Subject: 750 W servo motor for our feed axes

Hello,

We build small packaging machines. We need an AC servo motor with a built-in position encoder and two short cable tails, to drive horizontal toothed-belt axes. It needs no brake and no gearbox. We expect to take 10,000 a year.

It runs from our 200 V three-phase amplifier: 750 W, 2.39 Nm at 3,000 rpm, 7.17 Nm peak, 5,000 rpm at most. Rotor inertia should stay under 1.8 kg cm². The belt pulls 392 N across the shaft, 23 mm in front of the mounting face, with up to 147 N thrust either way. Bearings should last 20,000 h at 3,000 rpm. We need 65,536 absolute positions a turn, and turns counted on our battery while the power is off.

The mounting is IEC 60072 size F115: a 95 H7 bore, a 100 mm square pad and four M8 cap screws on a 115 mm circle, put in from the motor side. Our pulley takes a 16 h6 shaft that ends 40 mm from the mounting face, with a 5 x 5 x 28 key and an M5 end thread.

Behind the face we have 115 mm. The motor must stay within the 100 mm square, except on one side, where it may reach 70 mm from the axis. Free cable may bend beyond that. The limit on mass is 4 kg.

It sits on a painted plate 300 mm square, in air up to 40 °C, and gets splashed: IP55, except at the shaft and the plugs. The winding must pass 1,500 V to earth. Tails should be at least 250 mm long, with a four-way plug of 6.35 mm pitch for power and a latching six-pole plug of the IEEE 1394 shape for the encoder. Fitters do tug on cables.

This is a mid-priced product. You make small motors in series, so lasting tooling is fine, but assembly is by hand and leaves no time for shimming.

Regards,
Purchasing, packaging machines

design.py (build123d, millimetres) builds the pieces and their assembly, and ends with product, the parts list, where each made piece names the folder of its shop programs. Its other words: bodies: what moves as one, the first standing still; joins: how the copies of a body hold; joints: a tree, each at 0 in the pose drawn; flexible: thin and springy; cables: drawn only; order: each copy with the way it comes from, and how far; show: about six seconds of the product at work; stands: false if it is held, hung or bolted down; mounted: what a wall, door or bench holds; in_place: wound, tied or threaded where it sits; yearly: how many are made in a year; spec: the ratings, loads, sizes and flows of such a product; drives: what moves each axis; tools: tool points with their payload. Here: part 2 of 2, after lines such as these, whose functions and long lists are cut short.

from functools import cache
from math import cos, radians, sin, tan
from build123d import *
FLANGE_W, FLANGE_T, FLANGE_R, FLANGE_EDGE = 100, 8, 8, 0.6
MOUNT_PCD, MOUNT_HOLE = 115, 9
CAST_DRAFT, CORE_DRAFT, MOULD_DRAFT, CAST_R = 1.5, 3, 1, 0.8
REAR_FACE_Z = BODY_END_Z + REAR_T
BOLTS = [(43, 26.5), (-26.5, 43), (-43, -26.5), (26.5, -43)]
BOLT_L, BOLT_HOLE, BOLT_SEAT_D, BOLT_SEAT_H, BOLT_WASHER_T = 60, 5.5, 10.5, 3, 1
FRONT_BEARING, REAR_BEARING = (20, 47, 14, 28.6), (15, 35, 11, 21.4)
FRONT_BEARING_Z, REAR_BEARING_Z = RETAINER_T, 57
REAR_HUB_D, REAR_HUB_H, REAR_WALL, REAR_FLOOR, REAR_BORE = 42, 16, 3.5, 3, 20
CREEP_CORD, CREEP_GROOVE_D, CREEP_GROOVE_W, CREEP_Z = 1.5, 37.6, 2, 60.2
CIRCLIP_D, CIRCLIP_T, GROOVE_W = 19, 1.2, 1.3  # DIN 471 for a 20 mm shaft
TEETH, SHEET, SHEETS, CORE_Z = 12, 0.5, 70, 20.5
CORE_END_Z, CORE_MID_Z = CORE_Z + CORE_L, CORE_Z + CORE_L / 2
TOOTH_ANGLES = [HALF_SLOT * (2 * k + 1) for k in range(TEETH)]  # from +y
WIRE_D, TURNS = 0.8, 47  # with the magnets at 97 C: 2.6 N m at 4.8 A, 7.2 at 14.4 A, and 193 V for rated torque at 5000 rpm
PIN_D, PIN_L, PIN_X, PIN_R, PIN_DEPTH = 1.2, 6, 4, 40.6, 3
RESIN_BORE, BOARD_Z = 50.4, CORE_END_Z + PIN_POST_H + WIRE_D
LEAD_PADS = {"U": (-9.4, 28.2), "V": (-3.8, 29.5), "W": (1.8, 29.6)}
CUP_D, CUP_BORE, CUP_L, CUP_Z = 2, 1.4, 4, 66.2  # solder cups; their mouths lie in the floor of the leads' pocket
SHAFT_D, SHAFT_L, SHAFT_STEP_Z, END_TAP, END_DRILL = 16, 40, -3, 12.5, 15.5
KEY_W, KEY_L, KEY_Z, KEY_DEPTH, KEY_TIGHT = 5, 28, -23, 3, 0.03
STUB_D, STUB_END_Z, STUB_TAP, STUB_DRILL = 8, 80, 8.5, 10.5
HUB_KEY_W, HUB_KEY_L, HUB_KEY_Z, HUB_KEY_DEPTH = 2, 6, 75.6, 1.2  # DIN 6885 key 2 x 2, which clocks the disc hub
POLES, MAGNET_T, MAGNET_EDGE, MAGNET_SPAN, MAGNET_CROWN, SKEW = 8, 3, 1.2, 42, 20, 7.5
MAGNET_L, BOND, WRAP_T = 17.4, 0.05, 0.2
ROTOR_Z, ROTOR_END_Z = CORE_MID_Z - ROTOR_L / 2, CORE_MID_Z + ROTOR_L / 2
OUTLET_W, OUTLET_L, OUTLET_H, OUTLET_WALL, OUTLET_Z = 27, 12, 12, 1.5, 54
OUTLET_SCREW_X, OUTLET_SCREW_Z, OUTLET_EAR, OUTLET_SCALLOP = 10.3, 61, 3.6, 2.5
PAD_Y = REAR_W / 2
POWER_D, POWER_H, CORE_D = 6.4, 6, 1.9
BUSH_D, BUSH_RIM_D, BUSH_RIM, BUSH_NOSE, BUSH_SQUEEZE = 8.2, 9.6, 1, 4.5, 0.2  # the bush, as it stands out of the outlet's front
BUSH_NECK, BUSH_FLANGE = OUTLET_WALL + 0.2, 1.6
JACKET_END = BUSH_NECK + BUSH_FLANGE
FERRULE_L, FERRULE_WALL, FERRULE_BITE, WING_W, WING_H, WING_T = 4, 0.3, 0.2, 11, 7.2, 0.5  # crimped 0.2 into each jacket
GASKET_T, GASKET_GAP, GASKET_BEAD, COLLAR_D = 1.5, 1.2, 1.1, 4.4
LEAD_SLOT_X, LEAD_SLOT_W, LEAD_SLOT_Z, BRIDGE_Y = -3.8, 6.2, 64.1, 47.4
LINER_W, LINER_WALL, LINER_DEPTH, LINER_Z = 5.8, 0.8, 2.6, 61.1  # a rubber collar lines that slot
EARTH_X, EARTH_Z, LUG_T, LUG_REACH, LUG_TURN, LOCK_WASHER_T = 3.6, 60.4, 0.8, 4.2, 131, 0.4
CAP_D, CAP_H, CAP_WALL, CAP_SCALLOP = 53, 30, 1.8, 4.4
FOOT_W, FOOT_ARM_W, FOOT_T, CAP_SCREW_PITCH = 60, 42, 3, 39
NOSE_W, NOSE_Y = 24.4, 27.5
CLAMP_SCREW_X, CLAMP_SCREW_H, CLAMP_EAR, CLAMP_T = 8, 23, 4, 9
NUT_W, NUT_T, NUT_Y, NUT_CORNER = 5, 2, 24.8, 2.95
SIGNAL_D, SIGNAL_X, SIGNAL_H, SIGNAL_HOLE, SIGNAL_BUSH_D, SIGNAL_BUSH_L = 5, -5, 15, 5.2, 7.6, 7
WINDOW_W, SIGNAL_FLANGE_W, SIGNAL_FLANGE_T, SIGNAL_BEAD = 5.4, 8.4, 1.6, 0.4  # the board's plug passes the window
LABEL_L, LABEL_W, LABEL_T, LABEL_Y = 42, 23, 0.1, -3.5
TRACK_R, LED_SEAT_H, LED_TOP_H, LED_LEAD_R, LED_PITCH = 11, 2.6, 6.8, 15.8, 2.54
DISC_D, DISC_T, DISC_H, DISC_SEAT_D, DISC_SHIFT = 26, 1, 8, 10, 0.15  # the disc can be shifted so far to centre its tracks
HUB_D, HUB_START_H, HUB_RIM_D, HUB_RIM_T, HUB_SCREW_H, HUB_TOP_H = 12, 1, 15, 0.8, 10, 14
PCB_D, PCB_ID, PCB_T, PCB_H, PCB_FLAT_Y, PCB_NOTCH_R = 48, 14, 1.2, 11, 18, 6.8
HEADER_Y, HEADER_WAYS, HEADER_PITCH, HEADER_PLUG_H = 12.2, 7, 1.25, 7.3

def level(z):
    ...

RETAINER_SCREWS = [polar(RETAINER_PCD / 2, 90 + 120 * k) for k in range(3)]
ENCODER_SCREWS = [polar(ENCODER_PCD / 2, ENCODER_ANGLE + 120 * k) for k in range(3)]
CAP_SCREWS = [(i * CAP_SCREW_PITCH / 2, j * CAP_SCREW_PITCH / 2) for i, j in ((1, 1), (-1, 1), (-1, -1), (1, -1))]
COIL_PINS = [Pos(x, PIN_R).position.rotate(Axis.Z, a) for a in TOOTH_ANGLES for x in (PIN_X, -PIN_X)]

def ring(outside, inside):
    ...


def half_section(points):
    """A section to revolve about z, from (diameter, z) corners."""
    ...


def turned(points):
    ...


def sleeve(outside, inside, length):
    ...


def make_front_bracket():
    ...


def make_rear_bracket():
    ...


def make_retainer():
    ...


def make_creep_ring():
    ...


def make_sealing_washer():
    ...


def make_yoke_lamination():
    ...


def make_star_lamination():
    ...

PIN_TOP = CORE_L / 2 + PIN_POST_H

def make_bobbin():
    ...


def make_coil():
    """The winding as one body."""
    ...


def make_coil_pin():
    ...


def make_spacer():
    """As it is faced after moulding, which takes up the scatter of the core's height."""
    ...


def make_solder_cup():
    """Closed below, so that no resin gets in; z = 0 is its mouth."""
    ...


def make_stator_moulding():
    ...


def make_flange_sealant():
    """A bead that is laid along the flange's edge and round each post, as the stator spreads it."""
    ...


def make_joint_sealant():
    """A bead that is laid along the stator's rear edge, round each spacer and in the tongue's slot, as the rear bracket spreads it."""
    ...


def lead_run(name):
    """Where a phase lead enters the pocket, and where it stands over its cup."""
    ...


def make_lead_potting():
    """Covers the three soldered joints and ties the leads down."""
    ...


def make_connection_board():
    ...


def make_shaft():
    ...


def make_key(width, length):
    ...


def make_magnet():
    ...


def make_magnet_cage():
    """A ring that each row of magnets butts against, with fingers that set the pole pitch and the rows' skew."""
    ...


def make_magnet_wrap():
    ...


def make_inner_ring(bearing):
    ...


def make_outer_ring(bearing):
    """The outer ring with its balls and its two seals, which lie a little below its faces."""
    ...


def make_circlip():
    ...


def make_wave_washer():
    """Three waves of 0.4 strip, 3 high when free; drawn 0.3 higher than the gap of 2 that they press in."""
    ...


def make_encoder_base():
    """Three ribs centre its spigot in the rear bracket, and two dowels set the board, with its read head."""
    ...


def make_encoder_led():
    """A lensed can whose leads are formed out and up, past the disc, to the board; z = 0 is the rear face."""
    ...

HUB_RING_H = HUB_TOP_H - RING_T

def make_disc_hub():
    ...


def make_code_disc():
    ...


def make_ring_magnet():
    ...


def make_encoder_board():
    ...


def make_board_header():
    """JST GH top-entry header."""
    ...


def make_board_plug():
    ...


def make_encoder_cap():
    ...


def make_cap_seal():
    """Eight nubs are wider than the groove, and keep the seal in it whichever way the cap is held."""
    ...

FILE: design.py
@cache
def make_cable_clamp():
    """z = 0 bears on the cap's nose; y is the height above the rear face, counted downward from the screws."""
    cable = (SIGNAL_X, CLAMP_SCREW_H - SIGNAL_H)
    blank = (-SIGNAL_X, cable[1])
    with BuildPart() as clamp:
        with BuildSketch():
            SlotCenterToCenter(2 * CLAMP_SCREW_X, 2 * CLAMP_EAR)
            with Locations((0, cable[1] / 2)):
                Rectangle(2 * CLAMP_SCREW_X + 3, cable[1])
            with Locations((0, cable[1])):
                SlotCenterToCenter(-2 * SIGNAL_X, SIGNAL_BUSH_D + 3.4)
        extrude(amount=CLAMP_EAR, taper=MOULD_DRAFT)
        with BuildSketch():
            with Locations((0, 1.5)):
                RectangleRounded(2 * CLAMP_SCREW_X - 0.5, 14, 1.2)
            with Locations((0, cable[1])):
                SlotCenterToCenter(-2 * SIGNAL_X, SIGNAL_BUSH_D + 2.8)
            with GridLocations(2 * CLAMP_SCREW_X, 0, 2, 1):
                Circle(2.8, mode=Mode.SUBTRACT)
        extrude(amount=CLAMP_T, taper=MOULD_DRAFT)
        with BuildSketch(level(CLAMP_T)):
            with Locations(cable, blank):
                Circle(SIGNAL_BUSH_D / 2 + 0.2)
        extrude(amount=1.2, taper=15)
        # Coring and the bush's seat
        with BuildSketch():
            with Locations((0, -0.9)):
                RectangleRounded(7.4, 6.2, 1)
        extrude(amount=CLAMP_T - 1.7, taper=MOULD_DRAFT, mode=Mode.SUBTRACT)
        with BuildSketch():
            with Locations((0, cable[1])):
                SlotCenterToCenter(-2 * SIGNAL_X, SIGNAL_FLANGE_W + 0.3)
        extrude(amount=SIGNAL_FLANGE_T, taper=MOULD_DRAFT, mode=Mode.SUBTRACT)
        with BuildSketch():
            with Locations((3.8, cable[1])):
                SlotOverall(WINDOW_W + 2.6, WINDOW_W + 0.4)
        extrude(amount=CLAMP_T - 1.5, taper=MOULD_DRAFT, mode=Mode.SUBTRACT)
        with Locations(cable):
            add(turned([(0, 0), (SIGNAL_BUSH_D + 0.1, 0), (SIGNAL_BUSH_D - 0.2, SIGNAL_BUSH_L), (SIGNAL_HOLE, SIGNAL_BUSH_L),
                        (SIGNAL_HOLE + 0.3, CLAMP_T + 1.2), (0, CLAMP_T + 1.2)]), mode=Mode.SUBTRACT)
        with GridLocations(2 * CLAMP_SCREW_X, 0, 2, 1):
            Hole(2.9 / 2)
    return clamp.part


def make_ferrule(cable):
    """As it is crimped into the jacket."""
    bore = cable - 2 * FERRULE_BITE
    return sleeve(bore + 2 * FERRULE_WALL, bore, FERRULE_L)


SIGNAL_FERRULE_Z = SIGNAL_BUSH_L - FERRULE_L - 1


@cache
def make_signal_bush():
    """Vulcanised onto the jacket and its ferrule. The clamp traps it, and presses the bead on its flange round the cap's window."""
    middle = (-SIGNAL_X, 0)
    with BuildPart() as bush:
        with BuildSketch():
            with Locations(middle):
                SlotCenterToCenter(-2 * SIGNAL_X, SIGNAL_FLANGE_W)
        extrude(amount=SIGNAL_FLANGE_T)
        with BuildSketch():
            with Locations(middle):
                SlotCenterToCenter(-2 * SIGNAL_X, SIGNAL_FLANGE_W - 0.4)
                SlotCenterToCenter(-2 * SIGNAL_X, WINDOW_W + 0.6, mode=Mode.SUBTRACT)
        extrude(amount=-SIGNAL_BEAD)
        with BuildSketch():
            Circle(SIGNAL_BUSH_D / 2)
        extrude(amount=SIGNAL_BUSH_L)
        Hole(SIGNAL_D / 2)
        with Locations(level(SIGNAL_FERRULE_Z)):
            add(make_ferrule(SIGNAL_D), mode=Mode.SUBTRACT)
    return bush.part


def make_clamp_nut():
    """ISO 4032 M2.5, with two flats square to x."""
    with BuildPart() as nut:
        with BuildSketch():
            RegularPolygon(NUT_W / 2, 6, major_radius=False, rotation=30)
        extrude(amount=NUT_T)
        Hole(2.5 / 2)
    return nut.part


def label_outline():
    with BuildSketch() as outline:
        Rectangle(LABEL_L, LABEL_W)
        chamfer(outline.vertices().group_by(Axis.Y)[0], 4)
        fillet(outline.vertices(), 0.5)
    return outline.sketch


def make_label():
    with BuildPart() as label:
        extrude(label_outline(), amount=LABEL_T)
    return label.part


# ---------------------------------------------------------------- power outlet and plugs

OUTLET_SCREWS = [(way * OUTLET_SCREW_X, OUTLET_Z - OUTLET_SCREW_Z) for way in (1, -1)]


def outlet_outline():
    """Seen from above; y = 0 is the front wall, where the cable leaves."""
    with BuildSketch() as outline:
        with Locations((0, -OUTLET_L / 2)):
            RectangleRounded(OUTLET_W, OUTLET_L, 1.8)
    return outline.sketch


def outlet_room(margin=0):
    with BuildSketch() as room:
        with Locations((0, -OUTLET_L / 2)):
            RectangleRounded(2 * (OUTLET_SCREW_X - OUTLET_SCALLOP - 1.1 + margin), OUTLET_L - 2 * (OUTLET_WALL - margin), 0.8 + margin)
    return room.sketch


def arch(width, y, foot=0):
    """A section across the power cable, round on top and flaring to its foot; the sketch faces -y."""
    flare = (POWER_H - foot) * tan(radians(CORE_DRAFT))
    with BuildSketch(Plane.XZ.offset(-y)) as section:
        with BuildLine():
            Polyline((-width / 2, POWER_H), (-width / 2 - flare, foot), (width / 2 + flare, foot), (width / 2, POWER_H))
            CenterArc((0, POWER_H), width / 2, 0, 180)
        make_face()
    return section.sketch


@cache
def make_power_outlet():
    """A cover whose front wall is open downward: it drops over the bush when the cores are connected."""
    with BuildPart() as outlet:
        extrude(level(GASKET_GAP) * outlet_outline(), amount=OUTLET_H - GASKET_GAP, taper=MOULD_DRAFT)
        fillet(outlet.faces().sort_by(Axis.Z)[-1].edges(), 1)
        extrude(level(GASKET_GAP) * outlet_room(), amount=OUTLET_H - GASKET_GAP - OUTLET_WALL, taper=MOULD_DRAFT, mode=Mode.SUBTRACT)
        with BuildSketch(level(OUTLET_H)):
            with Locations((0, OUTLET_SCREWS[0][1])), GridLocations(2 * OUTLET_SCREW_X + 4, 0, 2, 1):
                SlotCenterToCenter(4, 2 * OUTLET_SCALLOP + 0.2)
        extrude(amount=OUTLET_EAR - OUTLET_H, taper=MOULD_DRAFT, mode=Mode.SUBTRACT)
        with BuildSketch(level(GASKET_GAP)):  # coring beside the room
            with Locations((0, -2.3)), GridLocations(2 * OUTLET_SCREW_X, 0, 2, 1):
                RectangleRounded(3.4, 1.8, 0.6)
        extrude(amount=OUTLET_H - GASKET_GAP - OUTLET_WALL, taper=MOULD_DRAFT, mode=Mode.SUBTRACT)
        with BuildSketch():
            with Locations(*OUTLET_SCREWS):
                Circle(COLLAR_D / 2)
        extrude(amount=GASKET_GAP)
        with Locations(*OUTLET_SCREWS):
            Hole(2.7 / 2)
        extrude(arch(BUSH_D - 2 * BUSH_SQUEEZE, 0.5), amount=OUTLET_WALL + 1, dir=(0, -1, 0), mode=Mode.SUBTRACT)
    return outlet.part


POWER_FERRULE = Pos(0, -BUSH_NECK - WING_T, POWER_H) * Rot(X=-90)


def make_power_ferrule():
    """Its flange is wider than the arch in the outlet's wall, and takes pull and twist."""
    with BuildPart() as ferrule:
        add(make_ferrule(POWER_D))
        with BuildSketch():
            RectangleRounded(WING_W, WING_H, 1)
            Circle(POWER_D / 2, mode=Mode.SUBTRACT)
        extrude(amount=WING_T)
    return ferrule.part


@cache
def make_power_bush():
    """Vulcanised onto the jacket and its ferrule, in one with the outlet's gasket and the liner of the tongue's slot."""
    room, liner = outlet_room().bounding_box(), (LEAD_SLOT_X, OUTLET_Z - LINER_Z)
    with BuildPart() as bush:
        with BuildSketch():
            add(outlet_outline())
            add(outlet_room(), mode=Mode.SUBTRACT)
            with Locations(*OUTLET_SCREWS):
                Circle(COLLAR_D / 2 + 0.05, mode=Mode.SUBTRACT)
            with Locations((LEAD_SLOT_X + LINER_W / 2, -OUTLET_L / 2)):
                Rectangle(LINER_W + 0.5, OUTLET_L, align=(Align.MAX, Align.CENTER))
        extrude(amount=GASKET_GAP)
        with BuildSketch(level(GASKET_GAP)):  # the bead that seals round the room
            add(outlet_room(GASKET_BEAD))
            add(outlet_room(), mode=Mode.SUBTRACT)
        extrude(amount=GASKET_T - GASKET_GAP)
        # Nose, rim and neck; the outlet's arch squeezes the neck
        extrude(arch(BUSH_D, BUSH_NOSE, 0.3), amount=BUSH_NOSE + BUSH_NECK, dir=(0, -1, 0))
        extrude(arch(BUSH_RIM_D, BUSH_RIM, 0.3), amount=BUSH_RIM, dir=(0, -1, 0))
        # The flange behind the wall and the liner
        with BuildSketch():
            with Locations((0, -BUSH_NECK)):
                Rectangle(room.size.X - 0.6, BUSH_FLANGE, align=(Align.CENTER, Align.MAX))
        extrude(amount=OUTLET_H - OUTLET_WALL - 0.1)
        with BuildSketch():
            with Locations((0, -1)):
                Rectangle(room.size.X + 1, JACKET_END - 1, align=(Align.CENTER, Align.MAX))
        extrude(amount=GASKET_GAP)
        with BuildSketch():
            with Locations(liner):
                RectangleRounded(LINER_W, LINER_W, 1.4)
        extrude(amount=-LINER_DEPTH)
        with BuildSketch(level(GASKET_GAP)):
            with Locations(liner):
                RectangleRounded(LINER_W - 2 * LINER_WALL, LINER_W - 2 * LINER_WALL, 0.6)
        extrude(amount=-GASKET_GAP - LINER_DEPTH, mode=Mode.SUBTRACT)
        with BuildSketch(Plane.XZ.offset(JACKET_END)):
            with Locations((0, POWER_H)):
                Circle(POWER_D / 2)
        extrude(amount=-JACKET_END - BUSH_NOSE, mode=Mode.SUBTRACT)
        add(POWER_FERRULE * make_power_ferrule(), mode=Mode.SUBTRACT)
    return bush.part


def make_earth_lug():
    """A ring terminal whose barrel is bent upright."""
    with BuildPart() as lug:
        with BuildSketch():
            Circle(5.5 / 2)
            Rectangle(2, LUG_REACH, align=(Align.CENTER, Align.MIN))
            Circle(3.2 / 2, mode=Mode.SUBTRACT)
        extrude(amount=LUG_T)
        with Locations((0, LUG_REACH)):
            add(turned([(0, 0), (CORE_D + 0.5, 0), (CORE_D + 0.5, 3.5), (CORE_D, 3.5), (CORE_D, LUG_T), (0, LUG_T)]))
    return lug.part


def make_lock_washer():
    """DIN 6798 A for M3, with its teeth pressed flat."""
    with BuildPart() as washer:
        with BuildSketch():
            add(ring(6, 3.2))
            with PolarLocations(3, 9):
                Rectangle(1.4, 0.3, mode=Mode.SUBTRACT)
        extrude(amount=LOCK_WASHER_T)
    return washer.part


# Universal MATE-N-LOK plug, four ways; it mates toward +z, and z = 0 is where the wires enter
PLUG_PITCH, PLUG_W, PLUG_T, PLUG_BODY, PLUG_L = 6.35, 27, 7.6, 15, 27.4


def make_power_plug():
    with BuildPart() as plug:
        with BuildSketch():
            RectangleRounded(PLUG_W, PLUG_T, 0.8)
        extrude(amount=PLUG_BODY)
        with BuildSketch(level(PLUG_BODY - 1.5)):
            RectangleRounded(PLUG_W, PLUG_T + 1.2, 0.8)
        extrude(amount=1.5)
        with BuildSketch(level(PLUG_BODY)):
            with GridLocations(PLUG_PITCH, 0, 4, 1):
                Circle(2.85)
            with Locations((1.5 * PLUG_PITCH, 0)):
                Rectangle(2.85, 5.7, align=(Align.MIN, Align.CENTER))
        extrude(amount=PLUG_L - PLUG_BODY)
        chamfer(plug.edges().group_by(Axis.Z)[-1], 0.4)
        with BuildSketch(Plane.XZ):
            edge = PLUG_W / 2
            with BuildLine():
                Polyline((edge, 10), (edge + 2.2, 10), (edge + 2.6, 4), (edge + 4, 4), (edge + 3.6, 13), (edge + 3.2, 24), (edge + 2.4, 24),
                         (edge + 1, 21.5), (edge + 2, 21.5), (edge + 2, 13), (edge, 13), close=True)
            make_face()
            mirror(about=Plane.YZ)
        extrude(amount=2.6, both=True)
        with BuildSketch(level(PLUG_L)):
            with GridLocations(PLUG_PITCH, 0, 4, 1):
                Circle(1.9)
        extrude(amount=PLUG_BODY - PLUG_L, mode=Mode.SUBTRACT)
        with GridLocations(PLUG_PITCH, 0, 4, 1):
            Hole(2.8 / 2)
    return plug.part


def make_power_contact():
    return turned([(CORE_D, 1), (2.8, 1), (2.8, PLUG_BODY), (2.1, PLUG_BODY + 1), (2.1, PLUG_L - 2.5), (0.8, PLUG_L - 1.3), (0, PLUG_L - 1.3),
                   (0, 6), (CORE_D, 6)])


def make_shrink_sleeve():
    return sleeve(POWER_D + 1, POWER_D, 12)


# Six-pole plug of the IEEE 1394 shape with two side latches; it mates toward +z, and x is its width
HOOD_L, HOOD_W, HOOD_NECK_W, HOOD_T, SHIELD_L, TIP_L = 32, 17, 14, 10, 8, 2.4


def shield_outline(inset=0):
    with BuildSketch() as outline:
        Rectangle(11 - 2 * inset, 5.4 - 2 * inset)
        chamfer(outline.vertices().group_by(Axis.X)[0], 1.6 - inset / 2)
    return outline.sketch


def shield_tabs():
    """Four tabs of the shield, which lie in the insulator's nose."""
    with BuildPart() as tabs:
        with BuildSketch(level(HOOD_L + SHIELD_L)):
            add(shield_outline())
            add(shield_outline(0.35), mode=Mode.SUBTRACT)
            with GridLocations(5.6, 0, 2, 1):
                Rectangle(1.3, HOOD_T, mode=Mode.INTERSECT)
        extrude(amount=1.4)
    return tabs.part


def make_signal_hood():
    with BuildPart() as hood:
        with BuildSketch(Plane.XZ):
            with BuildLine():
                Polyline((0, 0), (HOOD_NECK_W / 2, 0), (HOOD_NECK_W / 2, 15), (HOOD_W / 2, 18), (HOOD_W / 2, HOOD_L), (0, HOOD_L), close=True)
            make_face()
            mirror(about=Plane.YZ)
        extrude(amount=HOOD_T / 2, both=True)
        chamfer(hood.faces().filter_by(Plane.XZ).edges(), 0.5)
        with BuildSketch(level(18.2)):  # the seam across each broad side
            with GridLocations(0, HOOD_T, 1, 2):
                Rectangle(HOOD_W, 0.4)
        extrude(amount=0.3, mode=Mode.SUBTRACT)
        with BuildSketch(Plane.XZ):
            side, front = HOOD_NECK_W / 2, HOOD_W / 2
            with BuildLine():
                Polyline((side, 6.5), (side + 2.8, 7), (side + 1, 14), (side, 14), close=True)
            make_face()
            with Locations(*[(side + 2.5 - 0.33 * k, 7.8 + 1.3 * k) for k in range(4)]):
                Rectangle(0.8, 0.6)
            with Locations((side, 2.8)):
                Rectangle(1.8, 3.6)
            with Locations((front, 23)):
                Rectangle(1.4, 7)
            mirror(about=Plane.YZ)
        extrude(amount=HOOD_T / 2 - 1.2, both=True)
        with BuildSketch(level(HOOD_L)):
            with GridLocations(HOOD_W - 2.6, 0, 2, 1):
                RectangleRounded(2.6, 4.4, 0.6)
        extrude(amount=5.5)
        with BuildSketch(level(HOOD_L + 5.5)):
            with GridLocations(HOOD_W - 2.6, 0, 2, 1):
                Rectangle(1.2, 2.6)
        extrude(amount=-3, mode=Mode.SUBTRACT)
        extrude(level(HOOD_L) * shield_outline(), amount=-10, mode=Mode.SUBTRACT)
        Hole(SIGNAL_D / 2)
    return hood.part


def make_signal_shield():
    with BuildPart() as shield:
        with BuildSketch(level(HOOD_L - 10)):
            add(shield_outline())
            add(shield_outline(0.35), mode=Mode.SUBTRACT)
        extrude(amount=10 + SHIELD_L)
        with BuildSketch(Plane.XZ):
            with Locations((0, HOOD_L + SHIELD_L / 2)):
                Rectangle(1, 1)
        extrude(amount=HOOD_T, both=True, mode=Mode.SUBTRACT)
        add(shield_tabs())
    return shield.part


def make_signal_insulator():
    tip = HOOD_L + SHIELD_L
    with BuildPart() as insulator:
        extrude(level(HOOD_L - 10) * shield_outline(0.35), amount=10 + SHIELD_L)
        extrude(level(tip) * shield_outline(), amount=TIP_L, taper=6)
        add(shield_tabs(), mode=Mode.SUBTRACT)
        with BuildSketch(level(tip + TIP_L)):
            Rectangle(7, 1.8)
        extrude(amount=-7, mode=Mode.SUBTRACT)
    return insulator.part


# ---------------------------------------------------------------- standard screws

@cache
def make_cap_screw(d, length):
    """ISO 4762."""
    head, key = {2.5: (4.5, 2), 3: (5.5, 2.5), 5: (8.5, 4)}[d]
    with BuildPart() as screw:
        revolve(half_section([(0, -length), (0.76 * d, -length), (d, 0.12 * d - length), (d, 0), (head, 0), (head, 0.9 * d),
                              (head - 0.16 * d, d), (0, d)]), Axis.Z)
        with BuildSketch(level(d)):
            RegularPolygon(key / 2, 6, major_radius=False)
        extrude(amount=-0.55 * d, mode=Mode.SUBTRACT)
    return screw.part


@cache
def make_pan_screw(d, length):
    """ISO 7045."""
    head, height = {2.5: (5, 2.1), 3: (5.6, 2.4)}[d]
    with BuildPart() as screw:
        revolve(half_section([(0, -length), (0.76 * d, -length), (d, 0.12 * d - length), (d, 0), (head, 0), (head, height), (0, height)]), Axis.Z)
        fillet(screw.edges().group_by(Axis.Z)[-1], 0.55 * height)
        with BuildSketch(level(height)):
            Rectangle(d, 0.22 * d)
            Rectangle(0.22 * d, d)
        extrude(amount=-0.6 * height, mode=Mode.SUBTRACT)
    return screw.part


@cache
def make_sunk_screw(length):
    """ISO 10642 M3."""
    with BuildPart() as screw:
        revolve(half_section([(0, -length), (2.4, -length), (3, 0.3 - length), (3, -1.86), (6.72, 0), (0, 0)]), Axis.Z)
        with BuildSketch():
            RegularPolygon(1, 6, major_radius=False)
        extrude(amount=-1.3, mode=Mode.SUBTRACT)
    return screw.part


# ---------------------------------------------------------------- the motor, lying on its side with the cables on top

MOTOR = Plane((0, 0, FLANGE_W / 2), x_dir=(0, 1, 0), z_dir=(1, 0, 0)).location
REAR = MOTOR * Pos(Z=REAR_FACE_Z)
TURNED_OVER = Rot(X=180)
PAD = MOTOR * Pos(0, PAD_Y, OUTLET_Z) * Rot(X=-90)
NOSE = REAR * Pos(0, NOSE_Y, CLAMP_SCREW_H) * Rot(X=-90)
EARTH = MOTOR * Pos(EARTH_X, PAD_Y, EARTH_Z) * Rot(X=-90) * Rot(Z=LUG_TURN)
SIGNAL_EXIT = NOSE * Pos(SIGNAL_X, CLAMP_SCREW_H - SIGNAL_H)
HEADER = REAR * Pos(0, HEADER_Y, PCB_H + PCB_T) * Rot(Z=180)  # its solder tails point to the board's flat
POWER_EXIT = MOTOR * Pos(0, PAD_Y + POWER_H, OUTLET_Z)
POLE_PLACES = [MOTOR * Pos(Z=CORE_MID_Z) * Rot(Z=a) for a in TOOTH_ANGLES]
MAGNET_PLACES = [MOTOR * Pos(Z=z) * Rot(Z=360 / POLES * k + way * SKEW / 2)
                 for z, way in ((ROTOR_Z, -1), (ROTOR_END_Z - MAGNET_L, 1)) for k in range(POLES)]


def lying(at, heading, pitch, roll):
    """A place whose z points along a heading, counterclockwise from +x, raised by pitch, and whose x is rolled from the level."""
    return Pos(at) * Rot(Z=heading + 90) * Rot(X=90 - pitch) * Rot(Z=roll)


POWER_PLUG = lying((-99, -220, 11), -133, 4, -31)
POWER_SLEEVE = lying((-77, -196, 8), -130, -15, 0)
SIGNAL_PLUG = lying((-0.5, -205, 10.2), -70, 0, 95)

if __name__ == "__main__":
    front_bracket, rear_bracket, retainer = make_front_bracket(), make_rear_bracket(), make_retainer()
    yoke, star, bobbin, coil, pin = make_yoke_lamination(), make_star_lamination(), make_bobbin(), make_coil(), make_coil_pin()
    magnet, nut, contact = make_magnet(), make_clamp_nut(), make_power_contact()
    cup, washer = make_solder_cup(), make_sealing_washer()
    assembly = Compound(children=[
        MOTOR * front_bracket,  # Front bracket-1
        MOTOR * TURNED_OVER * Rot(Z=180) * retainer,  # Bearing retainer-1
        *[MOTOR * Pos(p) * TURNED_OVER * make_sunk_screw(8) for p in RETAINER_SCREWS],  # Retainer screw
        MOTOR * Pos(Z=FRONT_BEARING_Z) * make_outer_ring(FRONT_BEARING),  # Front bearing outer ring-1
        MOTOR * Pos(Z=FRONT_BEARING_Z) * make_inner_ring(FRONT_BEARING),  # Front bearing inner ring-1
        MOTOR * Pos(Z=FRONT_BEARING_Z - CIRCLIP_T) * make_circlip(),  # Circlip-1
        *[MOTOR * Pos(Z=CORE_Z + SHEET * k) * yoke for k in range(SHEETS)],  # Yoke lamination
        *[MOTOR * Pos(Z=CORE_Z + SHEET * k) * star for k in range(SHEETS)],  # Star lamination
        *[place * bobbin for place in POLE_PLACES],  # Bobbin
        *[place * coil for place in POLE_PLACES],  # Coil
        *[MOTOR * Pos(p.X, p.Y, CORE_MID_Z + PIN_TOP - PIN_DEPTH) * pin for p in COIL_PINS],  # Coil pin
        *[MOTOR * Pos(*p, CORE_END_Z) * make_spacer() for p in BOLTS],  # Spacer
        MOTOR * make_stator_moulding(),  # Stator moulding-1
        MOTOR * make_flange_sealant(),  # Flange sealant-1
        MOTOR * make_joint_sealant(),  # Joint sealant-1
        MOTOR * Pos(Z=BOARD_Z) * make_connection_board(),  # Connection board-1
        *[MOTOR * Pos(*p, CUP_Z) * cup for p in LEAD_PADS.values()],  # Solder cup
        MOTOR * make_lead_potting(),  # Lead potting-1
        MOTOR * make_shaft(),  # Shaft-1
        MOTOR * Pos(0, SHAFT_D / 2 - KEY_DEPTH, KEY_Z) * make_key(KEY_W, KEY_L),  # Key-1
        MOTOR * Pos(0, STUB_D / 2 - HUB_KEY_DEPTH, HUB_KEY_Z) * make_key(HUB_KEY_W, HUB_KEY_L),  # Hub key-1
        MOTOR * Pos(Z=CORE_MID_Z) * make_magnet_cage(),  # Magnet cage-1
        *[place * magnet for place in MAGNET_PLACES],  # Magnet
        MOTOR * Pos(Z=ROTOR_Z) * make_magnet_wrap(),  # Magnet wrap-1
        MOTOR * Pos(Z=REAR_BEARING_Z) * make_outer_ring(REAR_BEARING),  # Rear bearing outer ring-1
        MOTOR * Pos(Z=REAR_BEARING_Z) * make_inner_ring(REAR_BEARING),  # Rear bearing inner ring-1
        REAR * Pos(Z=-REAR_FLOOR) * make_wave_washer(),  # Wave washer-1
        REAR * rear_bracket,  # Rear bracket-1
        MOTOR * Pos(Z=CREEP_Z) * make_creep_ring(),  # Bearing O-ring-1
        *[REAR * Pos(*p, -BOLT_SEAT_H) * washer for p in BOLTS],  # Sealing washer
        *[REAR * Pos(*p, BOLT_WASHER_T - BOLT_SEAT_H) * make_cap_screw(5, BOLT_L) for p in BOLTS],  # Body screw
        EARTH * make_earth_lug(),  # Earth lug-1
        EARTH * Pos(Z=LUG_T) * make_lock_washer(),  # Earth lock washer-1
        EARTH * Pos(Z=LUG_T + LOCK_WASHER_T) * make_pan_screw(3, 6),  # Earth screw-1
        PAD * make_power_outlet(),  # Power outlet-1
        *[PAD * Pos(*p, OUTLET_EAR) * make_cap_screw(2.5, 8) for p in OUTLET_SCREWS],  # Outlet screw
        PAD * make_power_bush(),  # Power bush-1
        PAD * POWER_FERRULE * make_power_ferrule(),  # Power cable ferrule-1
        REAR * make_encoder_base(),  # Encoder base-1
        REAR * Pos(Y=-TRACK_R) * make_encoder_led(),  # Encoder LED-1
        REAR * make_disc_hub(),  # Disc hub-1
        REAR * Pos(Z=DISC_H) * make_code_disc(),  # Code disc-1
        REAR * Pos(Z=HUB_RING_H) * make_ring_magnet(),  # Turn counter magnet-1
        REAR * Pos(Z=HUB_SCREW_H) * make_cap_screw(3, 10),  # Hub screw-1
        REAR * Pos(Z=PCB_H) * make_encoder_board(),  # Encoder board-1
        *[REAR * Pos(*p, PCB_H + PCB_T) * make_cap_screw(2.5, 20) for p in ENCODER_SCREWS],  # Encoder screw
        HEADER * make_board_header(),  # Board header-1
        HEADER * make_board_plug(),  # Board plug-1
        REAR * make_cap_seal(),  # Cap seal-1
        REAR * make_encoder_cap(),  # Encoder cap-1
        *[REAR * Pos(*p, FOOT_T) * make_pan_screw(3, 8) for p in CAP_SCREWS],  # Cap screw
        *[NOSE * Pos(way * CLAMP_SCREW_X, 0, NUT_Y - NUT_T - NOSE_Y) * nut for way in (1, -1)],  # Clamp nut
        SIGNAL_EXIT * make_signal_bush(),  # Signal bush-1
        SIGNAL_EXIT * Pos(Z=SIGNAL_FERRULE_Z) * make_ferrule(SIGNAL_D),  # Signal cable ferrule-1
        NOSE * make_cable_clamp(),  # Cable clamp-1
        *[NOSE * Pos(way * CLAMP_SCREW_X, 0, CLAMP_EAR) * make_pan_screw(2.5, 10) for way in (1, -1)],  # Clamp screw
        REAR * Pos(0, LABEL_Y, CAP_H) * make_label(),  # Label-1
        POWER_SLEEVE * make_shrink_sleeve(),  # Shrink sleeve-1
        POWER_PLUG * make_power_plug(),  # Power plug-1
        *[POWER_PLUG * Pos(X=PLUG_PITCH * (k - 1.5)) * contact for k in range(4)],  # Power contact
        SIGNAL_PLUG * make_signal_hood(),  # Encoder plug hood-1
        SIGNAL_PLUG * make_signal_shield(),  # Encoder plug shield-1
        SIGNAL_PLUG * make_signal_insulator(),  # Encoder plug insulator-1
    ])


def copies(piece, count, first=1):
    return [f"{piece}-{k}" for k in range(first, first + count)]


def through(place, at=(0, 0, 0), way=(0, 0, 1)):
    """A cable's point and direction, given in the coordinates of a place."""
    start, ahead = ((place * Pos(p)).position for p in (at, Vector(at) + Vector(way)))
    return ["stator", list(start), list(ahead - start)]


def hanging(points, before, after):
    """A cable's free run between two held points."""
    path = [before[1], *points, after[1]]
    return [before, *(["stator", list(p), list((Vector(b) - Vector(a)).normalized())] for a, p, b in zip(path, path[1:], path[2:])), after]


POWER_RUN = [(28, -12, 106), (17, -32, 103), (6, -58, 98), (-18, -105, 77), (-40, -143, 52), (-58, -168, 32), (-69, -186, 15)]
SIGNAL_RUN = [(74, -15, 112), (58, -27, 116), (27, -55, 107), (-1, -89, 90), (-16, -118, 65), (-17, -143, 37), (-10, -167, 16)]
CORE_COLOURS = {"U": "red", "V": "white", "W": "black", "earth": "green"}
CORE_LAY = {"U": (-1.35, 0), "V": (0, -1.35), "W": (1.35, 0), "earth": (0, 1.35)}
LEAD_DROPS = {"U": (-4.85, 61.9, 45.9), "V": (-3.8, 60.1, 45), "W": (-2.75, 61.9, 45.9)}  # x and z in the liner, y under the tongue
EARTH_LOOP = [(-3.2, 58.3, 59.3), (-5.3, 58.3, 61.4), (-3, 58.5, 63.2), (-0.1, 57.1, 63.2)]

# Ways 1 to 7 of the board's plug: data +, data -, battery -, battery +, 0 V, 5 V and screen.
# They go to poles 5, 6, 4, 3, 2 and 1 of the encoder plug and to its shield
SIGNAL_COLOURS = ["blue", "grey", "white", "orange", "black", "red", "green"]
SIGNAL_WIRE_D, SIGNAL_BUNDLE_D = 0.8, 3
SIGNAL_LOOP = [(14, 1, 25), (8, -12, 24.5), (-6, -14, 23.5), (-15, -2, 22), (-12, 11, 19)]  # in the cap, 8 above the hub


def phase_lead(name):
    """From the jacket's end down through the liner, round the stator's edge, and along the pocket into its cup."""
    (x, z, y), (start, end) = LEAD_DROPS[name], lead_run(name)
    way, lane = (end - start).normalized(), LEAD_SLOT_X + 1.7 * (x - LEAD_SLOT_X)
    return [through(POWER_EXIT, (*CORE_LAY[name], JACKET_END), (-0.4, -0.3, 1)),
            through(MOTOR, (x, PAD_Y + GASKET_GAP, z), (0, -1, 0)),
            through(MOTOR, (x, PAD_Y - LINER_DEPTH + 0.5, z), (0, -1, 0.2)),
            through(MOTOR, (lane, y - 0.3 * (name != "V"), LEAD_SLOT_Z + 0.6), (0, 0, 1)),
            through(MOTOR, start, way),
            through(MOTOR, end - way * 2, way),
            through(MOTOR, (end.X, end.Y, CUP_Z), (0, 0, -1))]


def free_run(place, points, before, after):
    return hanging([(place * Pos(p)).position for p in points], before, after)


BUNDLE_START = through(HEADER, (-5, 0.2, HEADER_PLUG_H + 5), (-1, 0.4, 0.3))

# Supply rails, all from the amplifier in its cabinet, which also holds the breaker, the overload protection and the stop circuit:
#   motor: three-phase inverter, 200 V, 4.8 A rated and 14.4 A peak; power plug, cores U, V, W of 0.75 mm2, cups, connection board, coils
#   earth: power plug, green-yellow core, earth lug on the rear bracket, body screws, front bracket and core
#   encoder: 5 V, 0.15 A; encoder plug, signal cable, board plug; the board makes 3.3 V and drives the LED
#   turn counter: 3.6 V battery, 0.1 mA, and position data on RS-485, both in the same signal cable
#   screen: shield of the encoder plug, braid, green drain wire, board plug, pad under an encoder screw, rear bracket
# The earth core lies in a loop, so that it is the last to come taut. The encoder's wires lie in a sleeved loop of 100 mm,
# so that the cap can be held aside while they are plugged in.
# The power cable's cores are insulated with ETFE for 150 C, since they end in the stator's resin.
cables = [
    {"d": POWER_D, "finish": "black rubber", "through": [
        through(POWER_EXIT, (0, 0, JACKET_END), (0, 0, -1)),
        *hanging(POWER_RUN, through(POWER_EXIT, (0, 0, -BUSH_NOSE), (0, 0, -1)), through(POWER_SLEEVE)), through(POWER_SLEEVE, (0, 0, 12))]},
    *[{"d": CORE_D, "finish": f"{CORE_COLOURS[name]} plastic", "through": phase_lead(name)} for name in LEAD_PADS],
    {"d": CORE_D, "finish": "green plastic", "through": [
        *free_run(MOTOR, EARTH_LOOP, through(POWER_EXIT, (*CORE_LAY["earth"], JACKET_END), (-0.4, 0.3, 1)),
                  through(EARTH, (0, LUG_REACH, 3.8), (0, 0, -1))),
        through(EARTH, (0, LUG_REACH, LUG_T + 0.2), (0, 0, -1))]},
    *[{"d": CORE_D, "finish": f"{colour} plastic", "through": [
        through(POWER_SLEEVE, (*CORE_LAY[name], 12)), through(POWER_PLUG, (PLUG_PITCH * (k - 1.5), 0, 0)),
        through(POWER_PLUG, (PLUG_PITCH * (k - 1.5), 0, 4))]} for k, (name, colour) in enumerate(CORE_COLOURS.items())],
    {"d": SIGNAL_D, "finish": "black rubber", "through": [
        through(SIGNAL_EXIT, (0, 0, -2)),
        *hanging(SIGNAL_RUN, through(SIGNAL_EXIT, (0, 0, CLAMP_T + 4)), through(SIGNAL_PLUG)),
        through(SIGNAL_PLUG, (0, 0, HOOD_L - 11))]},
    {"d": SIGNAL_BUNDLE_D, "finish": "black plastic", "through": free_run(REAR, SIGNAL_LOOP, BUNDLE_START, through(SIGNAL_EXIT, (0, 0, -2)))},
    *[{"d": SIGNAL_WIRE_D, "finish": f"{colour} plastic", "through": [
        through(HEADER, (HEADER_PITCH * (k - (HEADER_WAYS - 1) / 2), 0, HEADER_PLUG_H)), BUNDLE_START]} for k, colour in enumerate(SIGNAL_COLOURS)],
]

AHEAD, BEHIND, ABOVE = [-1, 0, 0], [1, 0, 0], [0, 0, 1]


def put(names, way, travel):
    return {"put": [names] if isinstance(names, str) else names, "from": way, "travel": travel}


def stack(piece):
    return [{"put": [f"{piece}-1"]}, *(put(name, BEHIND, 5) for name in copies(piece, SHEETS - 1, 2))]


def along(place, way=(0, 0, 1)):
    return through(place, way=way)[2]


POWER_PLUG_NAME = "Universal MATE-N-LOK plug, 4 ways, 600 V 15 A, with crimp contacts"
SIGNAL_PLUG_NAME = "shielded encoder plug, 6 poles, IEEE 1394 shape with side latches, 1 A"
BOARD_PLUG_NAME = f"JST GH keyed connector, top entry, {HEADER_WAYS} ways, 50 V 1 A"
SEALANT_NAME = "silicone liquid gasket, low in volatiles, cured in place"
BLACK_PLASTIC = "#1c1d1a plastic"

product = {
    "name": "AC servo motor, 750 W, with serial encoder and cables",
    "yearly": 10000,
    "pieces": {
        # Bare on every machined face, the mounting face too
        "Front bracket": {"folder": "front_bracket", "material": "aluminium A380", "finish": "black paint", "inside": "aluminium"},
        "Rear bracket": {"folder": "rear_bracket", "material": "aluminium A380", "finish": "black paint"},
        "Bearing retainer": {"folder": "bearing_retainer", "material": "steel DC01", "finish": "yellow zinc steel"},
        "Yoke lamination": {"folder": "yoke_lamination", "material": "electrical steel M400-50A", "finish": "steel"},
        "Star lamination": {"folder": "star_lamination", "material": "electrical steel M400-50A", "finish": "steel"},
        "Bobbin": {"folder": "bobbin", "material": "PBT-GF30 V0", "finish": "#e8e2cf plastic"},
        "Stator moulding": {"folder": "stator_moulding", "material": "bakelite", "finish": BLACK_PLASTIC},
        "Connection board": {"folder": "connection_board", "material": "FR4", "finish": "green plastic"},
        "Shaft": {"folder": "shaft", "material": "steel C45", "finish": "steel"},
        "Magnet cage": {"folder": "magnet_cage", "material": "PBT-GF30 V0", "finish": "#e8e2cf plastic"},
        "Encoder base": {"folder": "encoder_base", "material": "PPS-GF40", "finish": "#4a3b2a plastic"},
        "Disc hub": {"folder": "disc_hub", "material": "aluminium 6061-T6", "finish": "aluminium"},
        "Encoder board": {"folder": "encoder_board", "material": "FR4", "finish": "green plastic"},
        "Encoder cap": {"folder": "encoder_cap", "material": "PBT-GF30 V0", "finish": BLACK_PLASTIC},
        # All NBR pieces are of a heat-resistant compound for 120 C (ASTM D2000 CH), since they reach about 110 C at rated torque
        "Cap seal": {"folder": "cap_seal", "material": "rubber NBR", "finish": "black rubber"},
        "Cable clamp": {"folder": "cable_clamp", "material": "PBT-GF30 V0", "finish": BLACK_PLASTIC},
        "Power outlet": {"folder": "power_outlet", "material": "PBT-GF30 V0", "finish": BLACK_PLASTIC},
        "Power bush": {"folder": "power_bush", "material": "rubber NBR", "finish": "black rubber"},
        "Signal bush": {"folder": "signal_bush", "material": "rubber NBR", "finish": "black rubber"},
        "Label": {"folder": "label", "material": "PET", "finish": "white plastic"},
        "Coil": {"bought": f"enamelled copper winding wire {WIRE_D} mm, class F, {TURNS} turns, 4.8 A", "material": "copper", "finish": "copper", "grams": 22.5},
        "Coil pin": {"bought": f"tinned terminal pin {PIN_D} x {PIN_L}", "material": "phosphor bronze", "finish": "tin"},
        "Solder cup": {"bought": "closed solder cup terminal 2 x 4 for 0.75 mm2, 15 A", "material": "brass C360", "finish": "tin"},
        "Spacer": {"bought": "distance sleeve 5.5 x 8 x 12", "material": "mild steel S235", "finish": "zinc steel"},
        "Magnet": {"bought": f"NdFeB arc magnet N45UH, epoxy-coated, 3 x {MAGNET_L}", "material": "steel", "finish": "dark grey paint", "grams": 5.7},
        "Magnet wrap": {"bought": "resin-impregnated glass banding tape 0.2", "material": "fabric", "finish": "#d8c58a plastic", "grams": 2},
        "Key": {"bought": "parallel key DIN 6885 A 5 x 5 x 28", "material": "steel C45", "finish": "steel"},
        "Hub key": {"bought": "parallel key DIN 6885 A 2 x 2 x 6", "material": "steel C45", "finish": "steel"},
        # Both bearings are greased for life and have a rubber seal on each side; order the front one as 6204-2RS C3
        "Front bearing outer ring": {"bought": "BEARING 6204"},
        "Front bearing inner ring": {"bought": "BEARING 6204"},
        "Rear bearing outer ring": {"bought": "BEARING 6202"},
        "Rear bearing inner ring": {"bought": "BEARING 6202"},
        "Circlip": {"bought": "circlip DIN 471 20 x 1.2", "material": "spring steel", "finish": "blackened steel", "flexible": True},
        "Wave washer": {"bought": "wave spring washer 28 x 34.4 x 0.4, free height 3, 57 N at 2", "material": "spring steel", "finish": "blackened steel", "flexible": True},
        "Bearing O-ring": {"bought": "ORING 35x1.5", "material": "rubber NBR"},
        # Laid anew whenever a bracket has been off
        "Flange sealant": {"bought": SEALANT_NAME, "material": "silicone", "finish": "black rubber"},
        "Joint sealant": {"bought": SEALANT_NAME, "material": "silicone", "finish": "black rubber"},
        "Lead potting": {"bought": "thixotropic two-part epoxy potting compound, class F", "material": "resin", "finish": BLACK_PLASTIC},
        "Sealing washer": {"bought": "sealing ring DIN 7603 A 5 x 9 x 1", "material": "aluminium 1050-H14", "finish": "aluminium"},
        "Code disc": {"bought": "chrome-on-glass code disc 26 mm, three nonius tracks", "material": "glass", "finish": "clear", "grams": 1.1},
        "Turn counter magnet": {"bought": "NdFeB ring magnet 12 x 8 x 2.5, magnetised across its diameter", "material": "steel", "finish": "dark grey paint", "grams": 1},
        "Encoder LED": {"bought": "infrared LED 850 nm 20 mA with collimating lens, TO-46 with a 5.4 flange", "finish": "brass", "grams": 0.4},
        # Header and plug are a pair that unplugs
        "Board header": {"bought": BOARD_PLUG_NAME, "material": "PA6", "finish": "#e8e2cf plastic", "grams": 0.3},
        "Board plug": {"bought": BOARD_PLUG_NAME, "material": "PA6", "finish": "white plastic", "grams": 0.2},
        "Earth lug": {"bought": "ring terminal M3 for 0.75 mm2, 15 A", "material": "copper", "finish": "tin"},
        "Earth lock washer": {"bought": "serrated lock washer DIN 6798 A M3", "material": "spring steel", "finish": "zinc steel"},
        "Power cable ferrule": {"bought": "flanged strain relief crimp ferrule for 6.4 mm cable", "material": "brass C260", "finish": "tin"},
        "Signal cable ferrule": {"bought": "strain relief crimp ferrule for 5 mm cable", "material": "brass C260", "finish": "tin"},
        "Shrink sleeve": {"bought": "heat-shrink sleeve 9.5 x 12", "material": "rubber", "finish": "black rubber"},
        "Power plug": {"bought": POWER_PLUG_NAME, "material": "PA6", "finish": "#f6f4e6 plastic", "grams": 4},
        "Power contact": {"bought": POWER_PLUG_NAME, "material": "brass C260", "finish": "tin", "grams": 0.5},
        "Encoder plug hood": {"bought": SIGNAL_PLUG_NAME, "material": "PBT-GF30", "finish": "#a3ab9f plastic", "grams": 6},
        "Encoder plug shield": {"bought": SIGNAL_PLUG_NAME, "material": "steel DC01", "finish": "nickel", "grams": 1.5},
        "Encoder plug insulator": {"bought": SIGNAL_PLUG_NAME, "material": "PBT-GF30", "finish": BLACK_PLASTIC, "grams": 1},
        # All screws but the earth screw go in with medium thread locker; the body screws take 2.5 N m and the retainer screws 0.5
        "Body screw": {"bought": f"ISO4762 M5x{BOLT_L}", "finish": "zinc steel"},
        "Retainer screw": {"bought": "ISO10642 M3x8", "finish": "zinc steel"},
        "Earth screw": {"bought": "ISO7045 M3x6", "finish": "zinc steel"},
        "Outlet screw": {"bought": "ISO4762 M2.5x8", "finish": "zinc steel"},
        "Hub screw": {"bought": "ISO4762 M3x10"},
        "Encoder screw": {"bought": "ISO4762 M2.5x20"},
        "Cap screw": {"bought": "ISO7045 M3x8", "finish": "zinc steel"},
        "Clamp screw": {"bought": "ISO7045 M2.5x10", "finish": "zinc steel"},
        "Clamp nut": {"bought": "ISO4032 M2.5", "finish": "zinc steel"},
    },
    "bodies": {
        "stator": ["Front bracket-1"],
        "rotor": ["Shaft-1", "Key-1", *copies("Magnet", 2 * POLES), "Magnet cage-1", "Magnet wrap-1", "Front bearing inner ring-1",
                  "Rear bearing inner ring-1", "Circlip-1", "Hub key-1", "Disc hub-1", "Code disc-1", "Turn counter magnet-1", "Hub screw-1"],
    },
    "joins": [
        # The laminations carry a bonding varnish and are baked into two packs
        *[[f"{piece}-{k}", f"{piece}-{k + 1}", "glue"] for piece in ("Yoke lamination", "Star lamination") for k in range(1, SHEETS)],
        *[["Stator moulding-1", name, "overmould"] for name in (
            *copies("Yoke lamination", SHEETS), *copies("Star lamination", SHEETS), *copies("Bobbin", TEETH), *copies("Coil", TEETH),
            *copies("Coil pin", 2 * TEETH), *copies("Spacer", 4), "Connection board-1", *copies("Solder cup", 3))],
        *[[f"{piece}-{k // 2 + 1}", f"Coil pin-{k + 1}", how] for k in range(2 * TEETH) for piece, how in (("Bobbin", "overmould"), ("Coil", "solder"))],
        *[[name, "Connection board-1", "solder"] for name in (*copies("Coil pin", 2 * TEETH), *copies("Solder cup", 3))],
        *[[name, "Shaft-1", "glue"] for name in (*copies("Magnet", 2 * POLES), "Magnet cage-1")],
        *[["Magnet wrap-1", name, "glue"] for name in copies("Magnet", 2 * POLES)],
        *[["Joint sealant-1", name, "glue"] for name in ("Stator moulding-1", "Rear bracket-1")],
        *[["Flange sealant-1", name, "glue"] for name in ("Stator moulding-1", "Front bracket-1")],
        ["Lead potting-1", "Stator moulding-1", "glue"],
        ["Key-1", "Shaft-1", "press"],
        ["Hub key-1", "Shaft-1", "press"],
        ["Front bearing inner ring-1", "Shaft-1", "press"],
        ["Rear bearing inner ring-1", "Shaft-1", "press"],
        ["Circlip-1", "Shaft-1", "snap"],
        ["Code disc-1", "Disc hub-1", "glue"],
        ["Turn counter magnet-1", "Disc hub-1", "glue"],
        ["Encoder LED-1", "Encoder base-1", "glue"],
        ["Encoder LED-1", "Encoder board-1", "solder"],
        ["Board header-1", "Encoder board-1", "solder"],
        ["Power bush-1", "Power cable ferrule-1", "overmould"],
        ["Signal bush-1", "Signal cable ferrule-1", "overmould"],
        ["Label-1", "Encoder cap-1", "glue"],
    ],
    "joints": [{"name": "shaft", "type": "hinge", "on": "stator", "moves": "rotor", "at": [0, 0, FLANGE_W / 2], "axis": AHEAD}],
    "drives": [{"joint": "shaft", "by": ["Star lamination-17", "Magnet-1"], "rated": 2.39, "peak": 7.17, "speed": 30000, "brake": False}],
    "tools": [{"on": "Shaft-1", "at": [KEY_Z, 0, FLANGE_W / 2], "payload_kg": 40}],
    "cables": cables,
    "order": [
        {"put": ["Front bracket-1"]},
        put(["Front bearing inner ring-1", "Front bearing outer ring-1"], AHEAD, 25),
        # The magnets are bonded and wrapped first, and magnetised after that. The rotor is then balanced to G2.5
        # by drilling both end faces of its core; these holes differ from rotor to rotor and aren't drawn
        {"group": "rotor", "steps": [
            {"put": ["Shaft-1"]},
            put("Magnet cage-1", BEHIND, 55),  # to the middle of the core, by a sleeve that stops on its end face
            *[put(name, along(place, (1, 0, 0)), 15) for name, place in zip(copies("Magnet", 2 * POLES), MAGNET_PLACES)],
            {"put": ["Magnet wrap-1"], "in_place": "wound"},
            put(["Rear bearing inner ring-1", "Rear bearing outer ring-1"], BEHIND, 30),
            put("Hub key-1", ABOVE, 10)]},
        put("@rotor", BEHIND, 70),  # pressed home against its collar, with a tube under the inner ring
        put("Circlip-1", AHEAD, 50),
        put("Bearing retainer-1", AHEAD, 50),
        put(copies("Retainer screw", 3), AHEAD, 55),
        {"put": ["Flange sealant-1"], "in_place": "poured"},
        {"group": "stator", "steps": [
            *stack("Yoke lamination"),
            {"group": "star", "steps": [
                *stack("Star lamination"),
                *[step for k, place in enumerate(POLE_PLACES, 1) for step in (
                    {"group": f"pole {k}", "steps": [
                        {"put": copies("Coil pin", 2, 2 * k - 1)},
                        put(f"Bobbin-{k}", AHEAD, 10),  # moulded round its pins
                        {"put": [f"Coil-{k}"], "in_place": "wound"}]},
                    put(f"@pole {k}", along(place, (0, 1, 0)), 20))]]},
            put("@star", BEHIND, 50),  # both packs lie on one plate, and the yoke is warmed to 120 C
            put(copies("Spacer", 4), BEHIND, 15),
            {"group": "connection", "steps": [{"put": ["Connection board-1"]}, put(copies("Solder cup", 3), BEHIND, 10)]},
            put("@connection", BEHIND, 10),  # in a jig that sets its height from the core's front face
            put("Stator moulding-1", BEHIND, 70)]},  # moulded round the wound core and its board
        put("@stator", BEHIND, 80),  # on a guided slide, with the shaft held between centres against the magnets' pull
        # Each bush is moulded onto its cable beforehand. The phase cores pass through the liner and are soldered into their cups
        {"group": "power lead", "steps": [{"put": ["Power cable ferrule-1"]}, put("Power bush-1", ABOVE, 15)]},
        put("@power lead", ABOVE, 15),
        {"put": ["Lead potting-1"], "in_place": "poured"},
        put("Wave washer-1", BEHIND, 20),
        {"put": ["Joint sealant-1"], "in_place": "poured"},
        {"group": "rear", "steps": [{"put": ["Rear bracket-1"]}, put("Bearing O-ring-1", AHEAD, 15)]},
        put("@rear", BEHIND, 30),
        put(copies("Sealing washer", 4), BEHIND, 10),
        put(copies("Body screw", 4), BEHIND, 75),
        put("Earth lug-1", ABOVE, 15),
        put("Earth lock washer-1", ABOVE, 15),
        put("Earth screw-1", ABOVE, 20),
        put("Power outlet-1", ABOVE, 20),
        put(copies("Outlet screw", 2), ABOVE, 20),
        put("Encoder base-1", BEHIND, 15),
        put("Encoder LED-1", BEHIND, 15),
        put("Disc hub-1", BEHIND, 20),
        put("Hub screw-1", BEHIND, 20),
        # The disc lies on wet UV adhesive while the shaft turns in its own bearings under a camera. It is nudged until
        # its tracks run true within 0.002 (0.6 arcmin), and then cured. The ring magnet's north is set to the disc's zero mark
        put("Code disc-1", BEHIND, 10),
        put("Turn counter magnet-1", BEHIND, 10),
        {"group": "board", "steps": [{"put": ["Encoder board-1"]}, put("Board header-1", BEHIND, 10)]},
        put("@board", BEHIND, 15),
        put(copies("Encoder screw", 3), BEHIND, 30),
        # The plug comes in through the cap's window. Direct current from U to V then locks the rotor, and the board stores
        # that angle as its zero, with the error table of one turn against a reference encoder
        put("Board plug-1", BEHIND, 10),
        {"group": "cap", "steps": [
            {"put": ["Encoder cap-1"]},
            put("Cap seal-1", AHEAD, 10),
            put(copies("Clamp nut", 2), BEHIND, 15)]},
        put("@cap", BEHIND, 30),
        put(copies("Cap screw", 4), BEHIND, 35),
        # The clamp is threaded onto the cable before the outer plug is fitted
        {"group": "signal lead", "steps": [
            {"put": ["Signal cable ferrule-1"]}, put("Signal bush-1", ABOVE, 10), put("Cable clamp-1", ABOVE, 15)]},
        put("@signal lead", ABOVE, 15),
        put(copies("Clamp screw", 2), ABOVE, 20),
        put("Key-1", ABOVE, 10),
        put("Label-1", BEHIND, 5),
        put("Shrink sleeve-1", along(POWER_SLEEVE), 15),
        {"group": "power plug", "steps": [{"put": ["Power plug-1"]}, put(copies("Power contact", 4), along(POWER_PLUG, (0, 0, -1)), 30)]},
        put("@power plug", ABOVE, 30),
        put(["Encoder plug hood-1", "Encoder plug shield-1", "Encoder plug insulator-1"], ABOVE, 30),
    ],
    "show": [{"move": {"shaft": 720}, "seconds": 2}, {"move": {"shaft": 630}, "seconds": 0.8}, {"move": {"shaft": 810}, "seconds": 1},
             {"move": {"shaft": 0}, "seconds": 2.2}],
    "stands": False,
    "mounted": ["Front bracket-1"],
    "spec": {
        "grams": 3330, "volts": 200, "watts": 750, "ip": 55,  # the sealing leaves out the shaft's gap and the plugs
        "mates": [["Front bracket-1", f"PCD {MOUNT_PCD}"]],
        "loads": [{"on": "Shaft-1", "newtons": 392, "way": [0, 0, -1], "at": [KEY_Z, 0, FLANGE_W / 2]},
                  {"on": "Shaft-1", "newtons": 147, "way": BEHIND, "at": [-SHAFT_L, 0, FLANGE_W / 2]},
                  {"joint": "shaft", "newton_metres": 7.17}],
    },
}
